**Product**
A static collet chuck holder for VDI 30 turrets, taking OZ 25 (462 E) collets.

**Who needs it, and why**
Small turning shops drill, centre and ream on the spindle line of CNC lathes. They want one holder for every shank from 2 to 25 mm.

**Must fit**
- Turret to ISO 10889: bore 30 × 55 mm; toothed wedge, 90°, pitch 4 mm, with a gap 30 mm from the turret face, on a flat 27 mm from the shank's far side; 14 mm pin hole 25 mm off axis; flange 68 × 22 mm with flats 28 and 30 mm from the axis.
- Turret coolant outlet: 21 mm off axis.
- Collets: 1:10 taper, 32.9 mm at the socket mouth, 52 mm long, 35 mm head.
- Standard spare nuts, M48 × 2, and 58–62 mm hook wrenches.

**Targets**
- Hold a 25 mm drill in steel (80 N·m, 5 kN thrust) with the nut tightened to only 60 N·m; survive 100 N·m.
- Close a collet by 0.5 mm, and free it when the nut is undone.
- Socket true to the shank within 0.02 mm.
- Project at most 85 mm from the turret, collet included; weigh under 1.5 kg without the collet.
- Repeatable tool length, adjustable over 10 mm with the holder in the turret.
- Coolant at 20 bar, through the tool at 10 l/min or beside it, where less will do. The outside jet can be aimed 15° each way. Users change over only at set-up.
- No coolant in the turret bore.

**Environment**
Water-based coolant and chips, 5 to 60 °C.

**Business**
- 1,500 a year.
- Works cost under €90.
- We are a toolholder maker with CNC machining, grinding and assembly. Forges, foundries, heat treaters, platers, moulders, sintering firms and bearing, seal and fastener dealers are within reach.

**Design reasoning**

**What 60 N·m at the wrench has to hold**

The hard case is the 25 mm drill: 80 N·m trying to turn it in a collet that somebody tightened lazily. I start with the nut.

On an M48 × 2 thread with friction of 0.12, each newton of push costs 0.32 N·mm for the lead and 0.12 × 23.35 / cos 30° = 3.24 N·mm for the flanks, so 3.55 N·mm in all. With a plain nut, the collet's shoulder also rubs at about 16.3 mm radius on a 30° slope, which adds 2.26. At 60 N·m the plain nut pushes with 10.3 kN. The 1:10 taper has a half angle of 2.9°, and with friction it multiplies the push by 1 / tan 9.7° = 5.8. The grip on a 25 mm shank is then 10.3 × 5.8 × 0.12 × 12.5 = about 90 N·m. That is too close to 80, since closing the collet also takes force, and the nut drags the collet round as it tightens.

If the shoulder sits on a ring that stands still while the shell turns on balls, the push is 16.9 kN and the grip about 148 N·m. The bearing nut earns its cost. At 100 N·m it pushes with 28 kN, or 33 kN if friction falls to 0.10, and I size for that.

**A bearing that fits through a thread**

A bought thrust bearing with a 35 mm bore is 52 mm across and 12 mm long. It can't pass the nut's thread, which is 45.8 mm inside, and it carries thrust one way only. Undoing the nut must pull the collet out, so I need both ways. I therefore grind the races straight into the shell and the ring, and let one row of balls also hold the two together.

On a 45.5 mm circle, 35 balls of 4 mm sit 4.08 mm apart; 36 would leave less than 4 mm for each. The races have a 2.09 mm radius and leave 0.04 mm of play on the diameter and 0.17 mm endwise. I estimate contact at about 53° under load, so a ball carries 33 kN / (34 × sin 53°) = 1.2 kN, at roughly 4 GPa. I count 34 because one ball may be crossing the loading hole.

The contact patch climbs the flank, by my estimate to 84°. So I step both parts: the shell is 45.3 mm in front of the balls and 46 mm behind, the ring 45 mm and 45.7 mm. The flanks that clamp then rise to a full 90°, while those that release stop at 81°. The steps leave 0.15 mm gaps either side of the row, and the ring still slides in through the thread.

The balls go in through a radial hole. A small hardened plug closes it, pressed down on a conical shoulder. Its grooved end lies 0.15 mm behind the race, so it guides a ball but carries none.

The shell is 16MnCr5, turned from hollow bar, cased at the race and left tough at the thread. The ring is 100Cr6 hardened through, because race, collet seat and lip all work hard in a section only 3 mm thick. Four pockets take the hook wrench on a 60 mm outside.

**Getting a collet in, and out again**

A shallow taper locks itself, so the ring needs a lip behind the collet's head. A concentric lip overlapping by 0.9 mm would ask the head to shrink 1.8 mm, and its slit segments give perhaps 0.4 mm. I bore the lip 34.4 mm across and 0.6 mm off centre. It overlaps the 35 mm head by 0.9 mm on one side and vanishes on the other, so the head hooks under and tilts past.

**The body**

Shank, flange and nose are one piece, because a joint would spend some of the run-out. The nose ends 59 mm from the turret, and a free collet stands at 75 mm. From there the nut can advance 7 mm before an empty ring meets the nose, which closes a collet by 0.7 mm. At least 12 mm of thread stays engaged.

At the thread relief, the nose is 45 mm outside and 31 mm inside: 33 kN / 833 mm² = 40 MPa. With the same friction of 0.10, the taper multiplies by 6.6, so the wedged collet presses outwards with 33 × 6.6 = 218 kN. A barely closed collet reaches only 36 mm into the socket, and on π × 31 × 36 mm that is 62 MPa. If it bears evenly, that makes a hoop stress of about 200 MPa at the mouth, against a core yield of at least 440 MPa for this steel.

For the blank I compare a forging with 70 mm bar. The bar weighs about 3.5 kg and most of it becomes chips. But a forging would still be machined on every working face, and at 1,500 a year the dies don't pay, so the cost aim decides for bar. The steel is 16MnCr5: shank, teeth and socket are cased and ground, while flange and nose thread are stopped off, so the threads are cut soft and stay tough.

Grinding asks for a centre hole in the shank, a groove at the flange and a 30 mm chamber behind the socket's 28.8 mm small end, where the wheel runs out. The groove also takes an O-ring that keeps coolant out of the turret bore, squeezed by 24%. The tooth roots have a 0.75 mm radius against quench cracks. A crest stands 29.7 mm from the flange against the wedge's 30 mm, so tightening the wedge pulls the flange home.

**Length stop**

A screw reached from the shank's end would mean taking the holder out of the turret, and its through hole would need sealing. I use a bought M12 × 30 slotted screw in a blind hole, set through the nose.

**One screw chooses the coolant's way**

A selector valve would need another bore, a spindle and seals, for a change made only at set-up. Instead a port in the flange meets one cross drilling, which runs inward to the collet chamber and outward to a nozzle. A single M3 × 3 screw shuts one end or the other, and that serves the cost aim.

A straight jet from the flange can't get past the 60 mm nut. So the nozzle is a 5.5 mm stainless ball that takes a soft M3 pipe, bent over the nut to the tool. A threaded ring of 42CrMo4 clamps the ball on a conical seat, which both holds and seals. Ball and ring are turned from bar, as is the nut's filling plug, in 100Cr6.

**Order of assembly**

The body is washed, then takes the nozzle ball, its ring, the plug screw, the stop screw and the O-ring. The nut is built apart: grease the races, set the ring in from the rear, feed the balls through the hole, press the plug, and check that the ring turns. The nut goes on last, and run-out is checked with a master collet.

**Check against the brief**

- Turret, nut and wrench fits: met, with a 30 × 55 mm shank, its flat at 27 mm, a 14 mm pin hole at 25 mm, a 68 × 22 mm flange with flats at 28 and 30 mm, the port at 21 mm, an M48 × 2 thread and a 60 mm nut, except that the tooth position must still be checked against ISO 10889. Collet fit: to be tested with a master collet.
- Grip at 60 N·m: about 148 N·m against 80. With the 5 kN thrust as well, the drill's shank needs √(6.4² + 5²) = 8.1 kN of friction and has 11.8 kN; to be tested.
- 100 N·m: to be tested. A well-greased thread could raise the push to about 39 kN, and the contact then ends near 88°, with almost no flank left, at about 4.2 GPa, the static limit in ISO 76. Before release, the races' radius and play must be reworked for that, or a thread lubricant prescribed that keeps the push to 33 kN.
- Collet closing: met, 0.7 mm against 0.5.
- Release: to be tested. I estimate 10 kN on 15 to 19 mm² of lip. The collet's groove must also be 33.1 mm or less, to be proved with a master collet.
- Run-out: the drawing allows 0.01 mm; to be tested on each holder.
- Projection: met, 75 mm against 85. Mass: met, about 1.35 kg against 1.5.
- Length range: met for shanks up to 10 mm, with 16 mm behind a collet closed by 0.5 mm. Thicker shanks can't follow the screw into its hole and have only 8 to 10 mm there; from about 13 mm up, the screw can reach into the collet for more; to be tested. Only thread friction holds the setting, so its repeatability is to be tested; if it creeps, the screw needs a locking patch.
- Coolant through the tool: a 2.5 mm bore passes about 0.7 × 4.9 mm² × 63 m/s = 13 l/min at 20 bar, before losses in bends, collet and tool. Part of it escapes through the collet's slits, and a 10 mm shank sunk in the stop's hole throttles the rest; to be tested. At 10 l/min the bore alone takes about 12 bar; if what is left can't feed the tool, bore and plug screw must grow. A pipe with a 1.5 mm bore gives under 5 l/min.
- Aim: met, 20° each way against 15°.
- Dry turret bore: the stop's hole is blind and the shank has its O-ring. The port itself meets the turret face without a seal of mine; to be tested, and a leak would call for a seal groove round the port.
- Environment: to be tested. The nut has only greased gaps, no rubbing seal, so it needs oiling. Blackened steel needs its oil film.
- Cost: not costed; all parts, and the forging beside the bar, must be priced against the €90 before release. Bar stock, unground threads, bought screws and the single plug serve it. The price is a slow changeover, since ring and ball come out to move the screw.

design.py (build123d, millimetres) builds the pieces and their assembly, and ends with product, the parts list, where each made piece names the folder of its shop programs. Its other words: bodies: what moves as one, the first standing still; joins: how the copies of a body hold; joints: a tree, each at 0 in the pose drawn; after: joints that move first; holds_by: the pair that keeps a setting, or hand, or load; stops: copies that meet at the end of a range; order: each copy with the way it comes from, and how far; show: about six seconds of the product at work; stands: false if it is held, hung or bolted down; mounted: what a wall, door or bench holds; comes_out: pulls right out; part_of: the larger machine; yearly: how many are made in a year; spec: the ratings, loads, sizes and flows of such a product; turn: leaves its place by turning; fills: oil, gas, sand, potting or vacuum in a vessel, not drawn; tolerances: datums, sizes and fits that matter, by piece.

FILE: design.py
"""VDI 30 collet chuck holder, form E3, for OZ 25 (462 E) collets. X runs from the nut to the shank."""
from math import radians, sin, tan

from build123d import *


# Shank and flange, ISO 10889 (VDI 30); x = 0 is the face that seats on the turret
SHANK_D, SHANK_L, SHANK_LEAD = 30, 55, 2
SHANK_FLAT = 27 - SHANK_D / 2
TOOTH_PITCH, TOOTH_DEPTH, GAPS = 4, 1.6, 10  # 90 degree teeth
FIRST_GAP = 11.7  # a crest stands at 29.7 against the wedge's 30, which pulls the flange home
ROOT_R = 0.75  # round roots don't crack in the quench
FLAT_START = FIRST_GAP - TOOTH_PITCH / 2  # it runs out at 45 degrees, and leaves a round collar at the root
SEAL_D, SEAL_CORD, SEAL_GROOVE_D, SEAL_GROOVE_W = 26.7, 1.78, 27.3, 3  # the turret's bore squeezes it 24%, wholly into its groove
UNDERCUT_R = 0.5  # at the foot of that groove and of the collet's chamber
CENTRE_D, CENTRE_PILOT, CENTRE_L = 5.3, 2.5, 4.5  # centre hole DIN 332-A for grinding
PIN_D, PIN_OFFSET, PIN_DEPTH = 14, 25, 5  # VDI 30 hole, ground H8, over the turret's pin
FLANGE_D, FLANGE_L, TOP_FLAT, BOTTOM_FLAT = 68, 22, 28, 30
CHAMFER, EDGE = 1, 0.3

# Nose: thread M48 x 2, and the 1:10 socket of ISO 10897 for 462 E collets
NOSE_L, NECK_END, NECK_FILLET = 59, 35.5, 1.5
THREAD_D, THREAD_PITCH = 48, 2  # as wide as the neck
THREAD_PLAY, GLAND_PLAY = 0.1, 0.06  # crests and flanks are cut this far into 6g and 6H
RELIEF_D, RELIEF_W, RELIEF_RAMP = 45, 5, 2.5
SOCKET_D, SOCKET_L, SOCKET_TAPER, SOCKET_CHAMFER = 32.9, 41, 1 / 10, 0.5
CHAMBER_D, CHAMBER_L, CHAMBER_RAMP, DRILL_D, DRILL_POINT = 30, 8, 1.4, 25, 140  # room behind the collet

# Length stop: a screw ISO 4766 in a blind hole, set through the nose; its slot lets coolant into the tool's end
STOP_D, STOP_PITCH, STOP_L, STOP_SLOT_W, STOP_SLOT_DEPTH = 12, 1.75, 30, 2, 3.2
STOP_X, STOP_TAP_END, STOP_HOLE_END = -15, 28, 33

# Coolant: a port in the flange's back meets a cross drilling from the ball nozzle to the collet's chamber.
# One M3 plug screw chooses the outlet. In the ball, as delivered, it sends all coolant through collet and tool;
# moved to the thread under the port, it shuts the chamber, and the ball takes a jet pipe.
NOZZLE_X, NOZZLE_ANGLE = -14, 30
RECESS_W, RECESS_FLOOR, RECESS_R = 11, 29, 0.5
PORT_D, PORT_OFFSET, PORT_DEPTH, JIG_POINT = 4, 21, 16.5, 118
FEED_D, FEED_TAP_END = 3.4, 15.5  # the plug screw passes down it, to a thread that ends this far from the axis
NOZZLE_D, NOZZLE_SUNK, AIM = 5.5, 3.15, 20
NOZZLE_TOP, NOZZLE_BOTTOM = 2.2, 2.4  # the lower flat stays inside the seat's line up to 30 degrees of tilt
JET_D, PIPE_THREAD_D, PIPE_PITCH, PIPE_THREAD_L = 2.5, 3, 0.5, 3.8
SCREW_L, SCREW_KEY, SCREW_SOCKET_L = 3, 1.5, 1.2  # the plug screw locks and seals in the run-out of either thread
GLAND_D, GLAND_PITCH, GLAND_L, GLAND_PROUD = 8, 0.5, 3, 0.5  # nozzle ring
GLAND_MOUTH, FLARE_L = 4.6, 1.8  # the flared mouth clears the tilted pipe
SLOT_W, SLOT_DEPTH = 1.5, 1.2  # for a tubular key, which slides over the soft pipe before that is bent to the tool
GLAND_TAP_L, GLAND_HOLE_L = 3.6, 4.35  # the tap's lead lies beyond the ring
CONE = 30  # half angle of seat and clamping cone
SEAT_APEX = NOZZLE_SUNK + NOZZLE_D / 2 / sin(radians(CONE))
GLAND_APEX = GLAND_PROUD + NOZZLE_SUNK - NOZZLE_D / 2 / sin(radians(CONE))
FLARE_R = GLAND_MOUTH / 2 + FLARE_L * tan(radians(AIM))

# Nut shell, for a 58-62 hook wrench; x = 0 is its front face
NUT_D, NUT_L, NUT_FACE_D, NUT_CONE, NUT_MOUTH = 60, 30, 54, 32, 45.3
NUT_CONE_L = (NUT_D - NUT_FACE_D) / 2 / tan(radians(NUT_CONE))
NUT_BORE, NUT_RELIEF_D, NUT_RELIEF_X, NUT_RELIEF_W, NUT_BACK_CHAMFER = 46, 48.4, 8.5, 4, 1.5
POCKETS, POCKET_X, POCKET_W, POCKET_DEPTH, POCKET_R = 4, 17, 8, 3, 12.5
NUT_X, NUT_TURN = -70, 30
PROJECTION = 75  # from the turret, with a free collet in the nut

# Ball bearing: a full row, packed with grease between two narrow gaps, which carries thrust both ways.
# Shell and ring are stepped, so that the flanks that clamp rise to 90 degrees; at 100 Nm the contact ends at 84.
BALL_D, BALLS, BALL_CIRCLE = 4, 35, 45.5  # grade G20, all of one gauge
RACE_X, RACE_R, RACE_SHIFT = 4.5, 2.09, 0.08  # 0.17 of end play, and contact at 53 degrees under load

# Filling plug: hardened, pressed down on a conical shoulder; its grooved end guides the balls across the hole, unloaded
PLUG_HEAD_D, PLUG_ANGLE = 5.2, 45
PLUG_D, PLUG_HEAD_L, PLUG_L = 4.8, 2.5, 6.5
PLUG_FIT, PLUG_HEAD_PLAY, PLUG_LEAD = 0.02, 0.2, 0.1
PLUG_RELIEF = 0.15  # its groove lies this far behind the shell's race, whose edges at the hole are stoned

# Thrust ring, with the seat for a 462 E collet's head; x = 0 is its front face
RING_D, RING_L, RING_PROUD, RING_CHAMFER = 45, 9, 0.5, 0.5
RING_BORE, RING_BORE_L = 30.2, 3.5
RING_BACK_D, COLLAR_D, SEAT_ANGLE = 45.7, 35.5, 30
LIP_D, LIP_SHIFT, LIP_X, LIP_LEAD = 34.4, 0.6, 7, 0.75  # off centre: the collar hooks under one side and tilts past the other
SEAT_END = RING_BORE_L + (COLLAR_D - RING_BORE) / 2 * tan(radians(SEAT_ANGLE))

NOZZLE_PLACE = Rot(NOZZLE_ANGLE, 0, 0) * Pos(NOZZLE_X, 0, RECESS_FLOOR)
PORT_PLACE = Rot(NOZZLE_ANGLE, 0, 0) * Pos(0, 0, PORT_OFFSET) * Rot(0, 90, 0)
PIN_PLACE = Pos(0, PIN_OFFSET, 0) * Rot(0, 90, 0)
LIP_PLACE = Pos(RING_L, -LIP_SHIFT, 0) * Rot(0, 90, 0)
DOWN = (Align.CENTER, Align.CENTER, Align.MAX)
UP = (Align.CENTER, Align.CENTER, Align.MIN)


def corner(sketch, x, y):
    return sketch.vertices().sort_by_distance((x, y, 0))[0]


def make_body():
    shank, groove, flange, neck, relief = SHANK_D / 2, SEAL_GROOVE_D / 2, FLANGE_D / 2, THREAD_D / 2, RELIEF_D / 2
    socket_end, floor = SOCKET_L - NOSE_L, SOCKET_L + CHAMBER_L - NOSE_L
    stop, core, pilot = STOP_D / 2, (STOP_D - STOP_PITCH) / 2, CENTRE_PILOT / 2
    with BuildPart() as body:
        with BuildSketch() as section:
            Polygon((SHANK_L, 0), (SHANK_L, shank - CHAMFER), (SHANK_L - SHANK_LEAD, shank),
                    (SEAL_GROOVE_W, shank), (SEAL_GROOVE_W, groove), (0, groove),
                    (0, flange - EDGE), (-EDGE, flange), (CHAMFER - FLANGE_L, flange), (-FLANGE_L, flange - CHAMFER),
                    (-FLANGE_L, neck), (-NECK_END, neck), (relief - neck - NECK_END, relief),
                    (-NECK_END - RELIEF_W, relief), (-NECK_END - RELIEF_W - RELIEF_RAMP, neck),
                    (neck - relief - NOSE_L, neck), (-NOSE_L, relief), (-NOSE_L, 0), align=None)
            fillet(corner(section, -FLANGE_L, neck), NECK_FILLET)
            # Collet socket and the chamber behind it
            Polygon((-NOSE_L, 0), (floor + DRILL_D / 2 / tan(radians(DRILL_POINT / 2)), 0), (floor, DRILL_D / 2),
                    (floor, CHAMBER_D / 2), (socket_end + CHAMBER_RAMP, CHAMBER_D / 2),
                    (socket_end, (SOCKET_D - SOCKET_L * SOCKET_TAPER) / 2), (-NOSE_L, SOCKET_D / 2),
                    align=None, mode=Mode.SUBTRACT)
            chamfer(corner(section, -NOSE_L, SOCKET_D / 2), SOCKET_CHAMFER)
            fillet([corner(section, 0, groove), corner(section, floor, CHAMBER_D / 2)], UNDERCUT_R)
            # Thread for the length stop
            Polygon((floor, 0), (STOP_HOLE_END + core / tan(radians(DRILL_POINT / 2)), 0), (STOP_HOLE_END, core),
                    (STOP_TAP_END, core), (STOP_TAP_END, stop), (floor, stop), align=None, mode=Mode.SUBTRACT)
            # Centre hole
            Polygon((SHANK_L, 0), (SHANK_L, CENTRE_D / 2), (SHANK_L - (CENTRE_D / 2 - pilot) / tan(radians(30)), pilot),
                    (SHANK_L - CENTRE_L, pilot), (SHANK_L - CENTRE_L - pilot / tan(radians(JIG_POINT / 2)), 0),
                    align=None, mode=Mode.SUBTRACT)
        revolve(axis=Axis.X)

        # Flange flats with chamfered front edges, and the shank's toothed flat
        with BuildSketch(Plane.XZ) as flats:
            for side, flat in ((1, TOP_FLAT), (-1, BOTTOM_FLAT)):
                corners = [(-FLANGE_L, flat - CHAMFER), (CHAMFER - FLANGE_L, flat), (0, flat), (0, flange), (-FLANGE_L, flange)]
                Polygon(*[(x, side * z) for x, z in corners[::side]], align=None)
            Polygon((FLAT_START, SHANK_FLAT), (SHANK_L, SHANK_FLAT), (SHANK_L, shank + 1),
                    (FLAT_START + SHANK_FLAT - shank - 1, shank + 1), align=None)
            with Locations(*[(FIRST_GAP + k * TOOTH_PITCH, SHANK_FLAT) for k in range(GAPS)]):
                RegularPolygon(TOOTH_DEPTH, 4)
            fillet(flats.vertices().filter_by_position(Axis.Y, 0, SHANK_FLAT - ROOT_R), ROOT_R)
        extrude(amount=flange, both=True, mode=Mode.SUBTRACT)

        # Nozzle recess, thread and seat, and the cross drilling with its thread for the plug screw
        with BuildPart(mode=Mode.SUBTRACT) as recess:
            with BuildSketch(Plane(NOZZLE_PLACE)):
                with Locations((0, RECESS_W / 2)):
                    SlotCenterToCenter(RECESS_W, RECESS_W, rotation=90)
            extrude(amount=RECESS_W)
            fillet(recess.faces().sort_by(Axis(NOZZLE_PLACE))[0].edges(), RECESS_R)
        with Locations(NOZZLE_PLACE):
            Cylinder(GLAND_D / 2, GLAND_TAP_L, align=DOWN, mode=Mode.SUBTRACT)
            Cylinder((GLAND_D - GLAND_PITCH) / 2, GLAND_HOLE_L, align=DOWN, mode=Mode.SUBTRACT)
            Cylinder(FEED_D / 2, RECESS_FLOOR - PORT_OFFSET, align=DOWN, mode=Mode.SUBTRACT)
            Cylinder(PIPE_THREAD_D / 2, RECESS_FLOOR - FEED_TAP_END, align=DOWN, mode=Mode.SUBTRACT)
            Cylinder(JET_D / 2, RECESS_FLOOR - DRILL_D / 2, align=DOWN, mode=Mode.SUBTRACT)
            with Locations((0, 0, -GLAND_HOLE_L)):
                seat = SEAT_APEX - GLAND_HOLE_L
                Cone(0, seat * tan(radians(CONE)), seat, align=DOWN, mode=Mode.SUBTRACT)

        # Coolant port and pin hole in the flange's back
        for place, d, depth in ((PORT_PLACE, PORT_D, PORT_DEPTH), (PIN_PLACE, PIN_D, PIN_DEPTH)):
            with Locations(place):
                Cylinder(d / 2, depth, align=DOWN, mode=Mode.SUBTRACT)
                with Locations((0, 0, -depth)):
                    Cone(0, d / 2, d / 2 / tan(radians(JIG_POINT / 2)), align=DOWN, mode=Mode.SUBTRACT)
    return body.part


def make_nut_shell():
    outside, mouth, bore, thread = NUT_D / 2, NUT_MOUTH / 2, NUT_BORE / 2, THREAD_D / 2
    with BuildPart() as shell:
        with BuildSketch() as section:
            Polygon((0, mouth), (RACE_X, mouth), (RACE_X, bore), (NUT_RELIEF_X, bore), (NUT_RELIEF_X, thread),
                    (NUT_L - EDGE, thread), (NUT_L, thread + EDGE), (NUT_L, outside - NUT_BACK_CHAMFER),
                    (NUT_L - NUT_BACK_CHAMFER, outside), (NUT_CONE_L, outside), (0, NUT_FACE_D / 2), align=None)
            chamfer(corner(section, 0, mouth), EDGE)
            with Locations((NUT_RELIEF_X, 0)):
                Rectangle(NUT_RELIEF_W, NUT_RELIEF_D / 2, align=Align.MIN, mode=Mode.SUBTRACT)
            with Locations((RACE_X, BALL_CIRCLE / 2 - RACE_SHIFT)):
                Circle(RACE_R, mode=Mode.SUBTRACT)
        revolve(axis=Axis.X)

        # Wrench pockets and the stepped hole through which the balls go in
        pocket = Pos(POCKET_X, 0, outside - POCKET_DEPTH + POCKET_R) * Rot(90, 0, 0)
        with Locations(*[Rot(k * 360 / POCKETS, 0, 0) * pocket for k in range(POCKETS)]):
            Cylinder(POCKET_R, POCKET_W, mode=Mode.SUBTRACT)
        head = (PLUG_HEAD_D + PLUG_HEAD_PLAY) / 2
        with Locations(Rot(PLUG_ANGLE, 0, 0) * Pos(RACE_X, 0, outside - PLUG_HEAD_L)):
            Cylinder(head, PLUG_HEAD_L, align=UP, mode=Mode.SUBTRACT)
            CounterSinkHole(PLUG_D / 2, head, depth=PLUG_L, counter_sink_angle=90)
    return shell.part


def make_thrust_ring():
    front, back, bore, collar, race = RING_D / 2, RING_BACK_D / 2, RING_BORE / 2, COLLAR_D / 2, RING_PROUD + RACE_X
    with BuildPart() as ring:
        with BuildSketch() as section:
            Polygon((0, bore), (RING_BORE_L, bore), (SEAT_END, collar), (LIP_X, collar), (LIP_X, bore), (RING_L, bore),
                    (RING_L, back), (race, back), (race, front), (0, front), align=None)
            chamfer(corner(section, 0, front), RING_CHAMFER)
            chamfer(corner(section, RING_L, back), EDGE)
            with Locations((race, BALL_CIRCLE / 2 + RACE_SHIFT)):
                Circle(RACE_R, mode=Mode.SUBTRACT)
        revolve(axis=Axis.X)
        with Locations(LIP_PLACE):
            CounterSinkHole(LIP_D / 2, LIP_D / 2 + LIP_LEAD, depth=RING_L - LIP_X, counter_sink_angle=90)
    return ring.part


def make_filling_plug():
    """z = 0 is its outer end, which is bevelled flush with the nut's cone; the press's punch sets it square by that bevel."""
    head, stem = PLUG_HEAD_D / 2, (PLUG_D + PLUG_FIT) / 2
    shoulder = PLUG_HEAD_L + PLUG_HEAD_PLAY / 2
    with BuildPart() as plug:
        with BuildSketch(Plane.XZ) as section:
            Polygon((0, 0), (0, -PLUG_L), (stem, -PLUG_L), (stem, stem - head - shoulder), (head, -shoulder), (head, 0), align=None)
            chamfer(corner(section, stem, -PLUG_L), PLUG_LEAD)
        revolve(axis=Axis.Z)
        split(bisect_by=Plane(Pos(NUT_CONE_L - RACE_X, 0, 0) * Rot(0, -NUT_CONE, 0)), keep=Keep.BOTTOM)
        with Locations(Pos(0, 0, -NUT_D / 2) * Rot(0, 90, 0)):
            Torus(BALL_CIRCLE / 2 - RACE_SHIFT, RACE_R + PLUG_RELIEF, mode=Mode.SUBTRACT)
    return plug.part


def make_nozzle_ball():
    with BuildPart() as ball:
        Sphere(NOZZLE_D / 2)
        with Locations((0, 0, NOZZLE_TOP)):
            Cylinder(NOZZLE_D, NOZZLE_TOP + NOZZLE_BOTTOM, align=DOWN, mode=Mode.INTERSECT)
            CounterBoreHole(JET_D / 2, PIPE_THREAD_D / 2, PIPE_THREAD_L, depth=NOZZLE_D)
    return ball.part


def make_nozzle_ring():
    """Threaded M8 x 0.5; z = 0 is its top."""
    mouth, slope = GLAND_MOUTH / 2, tan(radians(CONE))
    with BuildPart() as ring:
        with BuildSketch(Plane.XZ) as section:
            Polygon((FLARE_R, 0), (mouth, -FLARE_L), (mouth, -GLAND_APEX - mouth / slope), ((GLAND_L - GLAND_APEX) * slope, -GLAND_L),
                    (GLAND_D / 2, -GLAND_L), (GLAND_D / 2, 0), align=None)
            chamfer(section.vertices().group_by(Axis.X)[-1], EDGE)
        revolve(axis=Axis.Z)
        Box(GLAND_D + 1, SLOT_W, SLOT_DEPTH, align=DOWN, mode=Mode.SUBTRACT)
    return ring.part


def make_plug_screw():
    """ISO 4026 M3 x 3; z = 0 is its top."""
    with BuildPart() as screw:
        Cylinder(PIPE_THREAD_D / 2, SCREW_L, align=DOWN)
        chamfer(screw.edges().sort_by(Axis.Z)[0], EDGE)
        with BuildSketch():
            RegularPolygon(SCREW_KEY / 2, 6, major_radius=False)
        extrude(amount=-SCREW_SOCKET_L, mode=Mode.SUBTRACT)
    return screw.part


def make_stop_screw():
    """ISO 4766 M12 x 30; z = 0 is its slotted end."""
    with BuildPart() as screw:
        Cylinder(STOP_D / 2, STOP_L, align=DOWN)
        chamfer(screw.edges().filter_by(GeomType.CIRCLE), CHAMFER)
        Box(STOP_D + 1, STOP_SLOT_W, STOP_SLOT_DEPTH, align=DOWN, mode=Mode.SUBTRACT)
    return screw.part


def make_ball():
    with BuildPart() as ball:
        Sphere(BALL_D / 2)
    return ball.part


def make_o_ring():
    with BuildPart() as seal:
        Torus((SEAL_D + SEAL_CORD) / 2, SEAL_CORD / 2)
    return seal.part


AXIS = Pos(0, 0, BOTTOM_FLAT)
NUT = AXIS * Pos(NUT_X, 0, 0) * Rot(NUT_TURN, 0, 0)
LOADING = NUT * Pos(RACE_X, 0, 0) * Rot(PLUG_ANGLE, 0, 0)
NOZZLE = AXIS * NOZZLE_PLACE
STOP = AXIS * Pos(STOP_X, 0, 0) * Rot(0, -90, 0)
BALL_STEP = 360 / BALLS

if __name__ == "__main__":
    ball = make_ball()
    assembly = Compound(children=[
        AXIS * make_body(),  # Body-1
        NUT * make_nut_shell(),  # Nut shell-1
        NUT * Pos(-RING_PROUD, 0, 0) * make_thrust_ring(),  # Thrust ring-1
        *[LOADING * Rot(k * BALL_STEP, 0, 0) * Pos(0, 0, BALL_CIRCLE / 2) * ball for k in range(BALLS)],  # Bearing ball
        LOADING * Pos(0, 0, NUT_D / 2) * make_filling_plug(),  # Filling plug-1
        NOZZLE * Pos(0, 0, -NOZZLE_SUNK) * make_nozzle_ball(),  # Nozzle ball-1
        NOZZLE * Pos(0, 0, GLAND_PROUD) * make_nozzle_ring(),  # Nozzle ring-1
        NOZZLE * Pos(0, 0, NOZZLE_TOP - NOZZLE_SUNK) * make_plug_screw(),  # Plug screw-1
        STOP * make_stop_screw(),  # Stop screw-1
        AXIS * Pos(SEAL_GROOVE_W / 2, 0, 0) * Rot(0, 90, 0) * make_o_ring(),  # O-ring-1
    ])


def point(place, x=0, y=0, z=0):
    return list((place * Pos(x, y, z)).position)


def thread(male, d, pitch, start, end):
    return {"male": male, "d": d, "pitch": pitch, "from": start, "to": end}


X = [1, 0, 0]
LOADING_WAY, NOZZLE_WAY = list(Plane(LOADING).z_dir), list(Plane(NOZZLE).z_dir)
NUT_HOME = (RING_PROUD - NUT_X - RING_L - NOSE_L) / THREAD_PITCH * 360  # the empty nut's ring meets the nose
NUT_OFF = -(NUT_X + NUT_L + NOSE_L) / THREAD_PITCH * 360
NUT_OPEN = (RING_PROUD - NUT_X - PROJECTION) / THREAD_PITCH * 360
GLAND_SLACK, GLAND_OFF = 45, (GLAND_L - GLAND_PROUD) / GLAND_PITCH * 360
PLUG_OFF = (SCREW_L + 1) / PIPE_PITCH * 360
STOP_THREAD_X = SOCKET_L + CHAMBER_L - NOSE_L + (DRILL_D - STOP_D) / 2 / tan(radians(DRILL_POINT / 2))
STOP_OFF, STOP_HOME = ((x - STOP_X - STOP_L) / STOP_PITCH * 360 for x in (STOP_THREAD_X, STOP_TAP_END))
SHANK_SKIN, NUT_SKIN = [SHANK_L / 2, 0, -SHANK_D / 2], point(Rot(PLUG_ANGLE, 0, 0), POCKET_X, 0, NUT_D / 2)
OUTER_RACE, INNER_RACE = BALL_CIRCLE / 2 - RACE_SHIFT + RACE_R, BALL_CIRCLE / 2 + RACE_SHIFT - RACE_R
PORT = point(AXIS * PORT_PLACE, z=-1)

product = {
    "name": "VDI 30 collet chuck holder, form E3, for OZ 25 collets",
    "yearly": 1500,
    "part_of": "CNC lathe turret", "stands": False, "mounted": ["Body-1"],
    # Collets and soft M3 jet pipes are sold apart, to suit the tool, and are left out
    "pieces": {
        "Body": {"folder": "body", "material": "case-hardening steel 16MnCr5", "finish": "blackened steel", "threads": [
            thread(True, THREAD_D, THREAD_PITCH, [-NOSE_L, 0, 0], [-NECK_END - RELIEF_W, 0, 0]),
            thread(False, GLAND_D, GLAND_PITCH, point(NOZZLE_PLACE), point(NOZZLE_PLACE, z=-GLAND_TAP_L)),
            thread(False, PIPE_THREAD_D, PIPE_PITCH, point(NOZZLE_PLACE, z=PORT_OFFSET - PORT_D / 2 - RECESS_FLOOR),
                   point(NOZZLE_PLACE, z=FEED_TAP_END - RECESS_FLOOR)),
            thread(False, STOP_D, STOP_PITCH, [STOP_THREAD_X, 0, 0], [STOP_TAP_END, 0, 0])]},
        # Shell and ring are blackened; grinding brightens their front faces and races, the shell's cylinder and the ring's seat
        "Nut shell": {"folder": "nut_shell", "material": "case-hardening steel 16MnCr5", "finish": "steel", "inside": "blackened steel",
                      "threads": [thread(False, THREAD_D, THREAD_PITCH, [NUT_L, 0, 0], [NUT_RELIEF_X + NUT_RELIEF_W, 0, 0])]},
        "Thrust ring": {"folder": "thrust_ring", "material": "bearing steel 100Cr6", "finish": "steel", "inside": "blackened steel"},
        "Filling plug": {"folder": "filling_plug", "material": "bearing steel 100Cr6", "finish": "#6b6b6b phosphate"},
        "Nozzle ball": {"folder": "nozzle_ball", "material": "stainless steel 303", "finish": "stainless steel",
                        "threads": [thread(False, PIPE_THREAD_D, PIPE_PITCH, [0, 0, NOZZLE_TOP], [0, 0, NOZZLE_TOP - PIPE_THREAD_L])]},
        "Nozzle ring": {"folder": "nozzle_ring", "material": "alloy steel 42CrMo4", "finish": "blackened steel",
                        "threads": [thread(True, GLAND_D, GLAND_PITCH, [0, 0, 0], [0, 0, -GLAND_L])]},
        "Bearing ball": {"bought": f"BALL {BALL_D}"},
        "Plug screw": {"bought": f"ISO4026 M{PIPE_THREAD_D}x{SCREW_L}", "finish": "stainless steel"},
        "Stop screw": {"bought": f"slotted set screw ISO 4766 M{STOP_D} x {STOP_L}, 22H", "material": "steel", "finish": "blackened steel",
                       "threads": [thread(True, STOP_D, STOP_PITCH, [0, 0, 0], [0, 0, -STOP_L])]},
        "O-ring": {"bought": f"ORING {SEAL_D}x{SEAL_CORD}", "material": "rubber NBR"},
    },
    "bodies": {
        "holder": ["Body-1", "O-ring-1"],
        "nut": ["Nut shell-1", "Filling plug-1", *[f"Bearing ball-{k + 1}" for k in range(BALLS)]],
        "ring": ["Thrust ring-1"],
        "nozzle": ["Nozzle ball-1"],
        "gland": ["Nozzle ring-1"],
        "plug": ["Plug screw-1"],
        "stop": ["Stop screw-1"],
    },
    "fills": [{"in": "Nut shell-1", "of": "water-resistant EP grease", "litres": 0.001}],
    "joins": [["Filling plug-1", "Nut shell-1", "press"]],
    "joints": [
        {"name": "tighten", "type": "screw", "on": "holder", "moves": "nut", "at": point(NUT), "axis": X,
         "pitch": THREAD_PITCH, "range": [NUT_OFF, NUT_HOME], "comes_out": True},
        {"name": "bearing", "type": "hinge", "on": "nut", "moves": "ring", "at": point(LOADING), "axis": X},
        {"name": "slacken", "type": "screw", "on": "holder", "moves": "gland", "at": point(NOZZLE), "axis": NOZZLE_WAY,
         "pitch": GLAND_PITCH, "range": [0, GLAND_OFF], "comes_out": True},
        {"name": "aim", "type": "ball", "on": "holder", "moves": "nozzle", "at": point(NOZZLE, z=-NOZZLE_SUNK),
         "axis": NOZZLE_WAY, "range": [-AIM, AIM], "after": {"slacken": GLAND_SLACK}, "holds_by": ["Nozzle ring-1", "Nozzle ball-1"]},
        {"name": "unplug", "type": "screw", "on": "nozzle", "moves": "plug", "at": point(NOZZLE), "axis": NOZZLE_WAY,
         "pitch": PIPE_PITCH, "range": [0, PLUG_OFF], "comes_out": True},
        {"name": "length", "type": "screw", "on": "holder", "moves": "stop", "at": point(STOP), "axis": X,
         "pitch": STOP_PITCH, "range": [STOP_OFF, STOP_HOME], "comes_out": True},
    ],
    "stops": [{"joint": "tighten", "at": NUT_HOME, "between": ["Thrust ring-1", "Body-1"]},
              {"joint": "slacken", "at": 0, "between": ["Nozzle ring-1", "Nozzle ball-1"]},
              {"joint": "length", "at": STOP_HOME, "between": ["Stop screw-1", "Body-1"]}],
    "order": [
        {"put": ["Body-1"]},
        {"put": ["Nozzle ball-1"], "from": NOZZLE_WAY, "travel": 15},
        {"put": ["Nozzle ring-1"], "from": NOZZLE_WAY, "travel": 15},
        {"put": ["Plug screw-1"], "from": NOZZLE_WAY, "travel": 15},
        {"put": ["Stop screw-1"], "from": [-1, 0, 0], "travel": NOSE_L + STOP_L},
        {"put": ["O-ring-1"], "from": X, "travel": SHANK_L + 5},
        {"group": "nut", "steps": [
            {"put": ["Nut shell-1"]},
            {"put": ["Thrust ring-1"], "from": X, "travel": NUT_L + 5},
            *[{"put": [f"Bearing ball-{k + 1}"], "turn": {"at": point(LOADING), "axis": X, "angle": -k * BALL_STEP},
               "from": LOADING_WAY, "travel": 15} for k in reversed(range(BALLS))],
            {"put": ["Filling plug-1"], "from": LOADING_WAY, "travel": 10}]},
        {"put": ["@nut"], "from": [-1, 0, 0], "travel": NUT_L},
    ],
    "show": [
        {"move": {"tighten": NUT_OPEN, "bearing": -NUT_OPEN}, "seconds": 2},
        {"move": {"tighten": 0, "bearing": 0}, "seconds": 2},
        {"move": {"slacken": GLAND_SLACK}, "seconds": 0.4},
        {"move": {"aim.tilt": AIM}, "seconds": 0.4},
        {"move": {"aim.tilt": -AIM}, "seconds": 0.6},
        {"move": {"aim.tilt": 0}, "seconds": 0.4},
        {"move": {"slacken": 0}, "seconds": 0.4},
    ],
    "tolerances": {
        "Body": {"general": "ISO 2768-mK", "datums": [[0, 0, -PIN_OFFSET], SHANK_SKIN], "features": [
            {"at": SHANK_SKIN, "size": "h6", "position": 0.01, "ra": 0.4},
            # The socket's band holds along its whole length, and so fixes its angle; it runs true to the shank
            {"at": [SOCKET_L / 2 - NOSE_L, 0, (SOCKET_D - SOCKET_L / 2 * SOCKET_TAPER) / 2], "size": "JS5", "position": 0.01, "ra": 0.4},
            {"at": [FIRST_GAP + 5 * TOOTH_PITCH - 1, 0, SHANK_FLAT - TOOTH_DEPTH + 1], "place": 0.03, "ra": 0.8},  # tooth flanks
            {"at": point(PIN_PLACE, z=-PIN_DEPTH / 2), "size": "H8", "position": 0.1}]},
        # The races' bands leave 0.03 to 0.05 of play on the diameter
        "Nut shell": {"general": "ISO 2768-mK", "datums": [[0, 0, 1 - NUT_FACE_D / 2], NUT_SKIN], "features": [
            {"at": [RACE_X, 0, -OUTER_RACE], "size": "JS5", "position": 0.01, "ra": 0.2},
            {"at": point(Rot(PLUG_ANGLE, 0, 0), RACE_X, 0, OUTER_RACE + 1), "size": "H6", "position": 0.02, "ra": 0.4}]},
        "Thrust ring": {"general": "ISO 2768-mK", "datums": [[0, 0, -COLLAR_D / 2]], "features": [
            # Race and collet seat are ground in one holding, on one axis
            {"at": [RING_PROUD + RACE_X, 0, -INNER_RACE], "size": "js5", "position": 0.01, "ra": 0.2},
            {"at": [(RING_BORE_L + SEAT_END) / 2, 0, (RING_BORE + COLLAR_D) / 4], "position": 0.01, "ra": 0.4},
            {"at": point(LIP_PLACE, y=LIP_D / 2, z=-2 * LIP_LEAD), "size": "H11", "position": 0.1}]},  # lip
        "Filling plug": {"general": "ISO 2768-fH", "features": [
            {"at": [(PLUG_D + PLUG_FIT) / 2, 0, -PLUG_HEAD_L - 1], "size": "js5", "ra": 0.4}]},
    },
    "spec": {
        "size": [SHANK_L - NUT_X + RING_PROUD, FLANGE_D, NUT_D], "grams": 1350, "use": "wet", "celsius": [5, 60],
        "mates": [["Body-1", "VDI 30 holder"], ["Body-1", "OZ25 chuck"], ["Thrust ring-1", "OZ25 nut"], ["Nozzle ball-1", "M3"]],
        "loads": [{"joint": "tighten", "newton_metres": 100}, {"in": "Body-1", "bar": 20},
                  # The thrust of a 25 drill, through the collet or on the length stop
                  {"on": "Body-1", "newtons": 5000, "way": X, "at": point(AXIS, -NOSE_L)},
                  {"on": "Stop screw-1", "newtons": 5000, "way": X, "at": point(STOP)}],
        "flows": [{"of": "coolant", "bar": 20, "in": PORT, "out": point(NOZZLE, z=-1), "bore": JET_D,
                   "open": {"unplug": PLUG_OFF}, "shut": {"unplug": 0}},
                  {"of": "coolant", "bar": 20, "in": PORT, "out": point(AXIS, 1 - NOSE_L), "bore": JET_D}],
    },
}
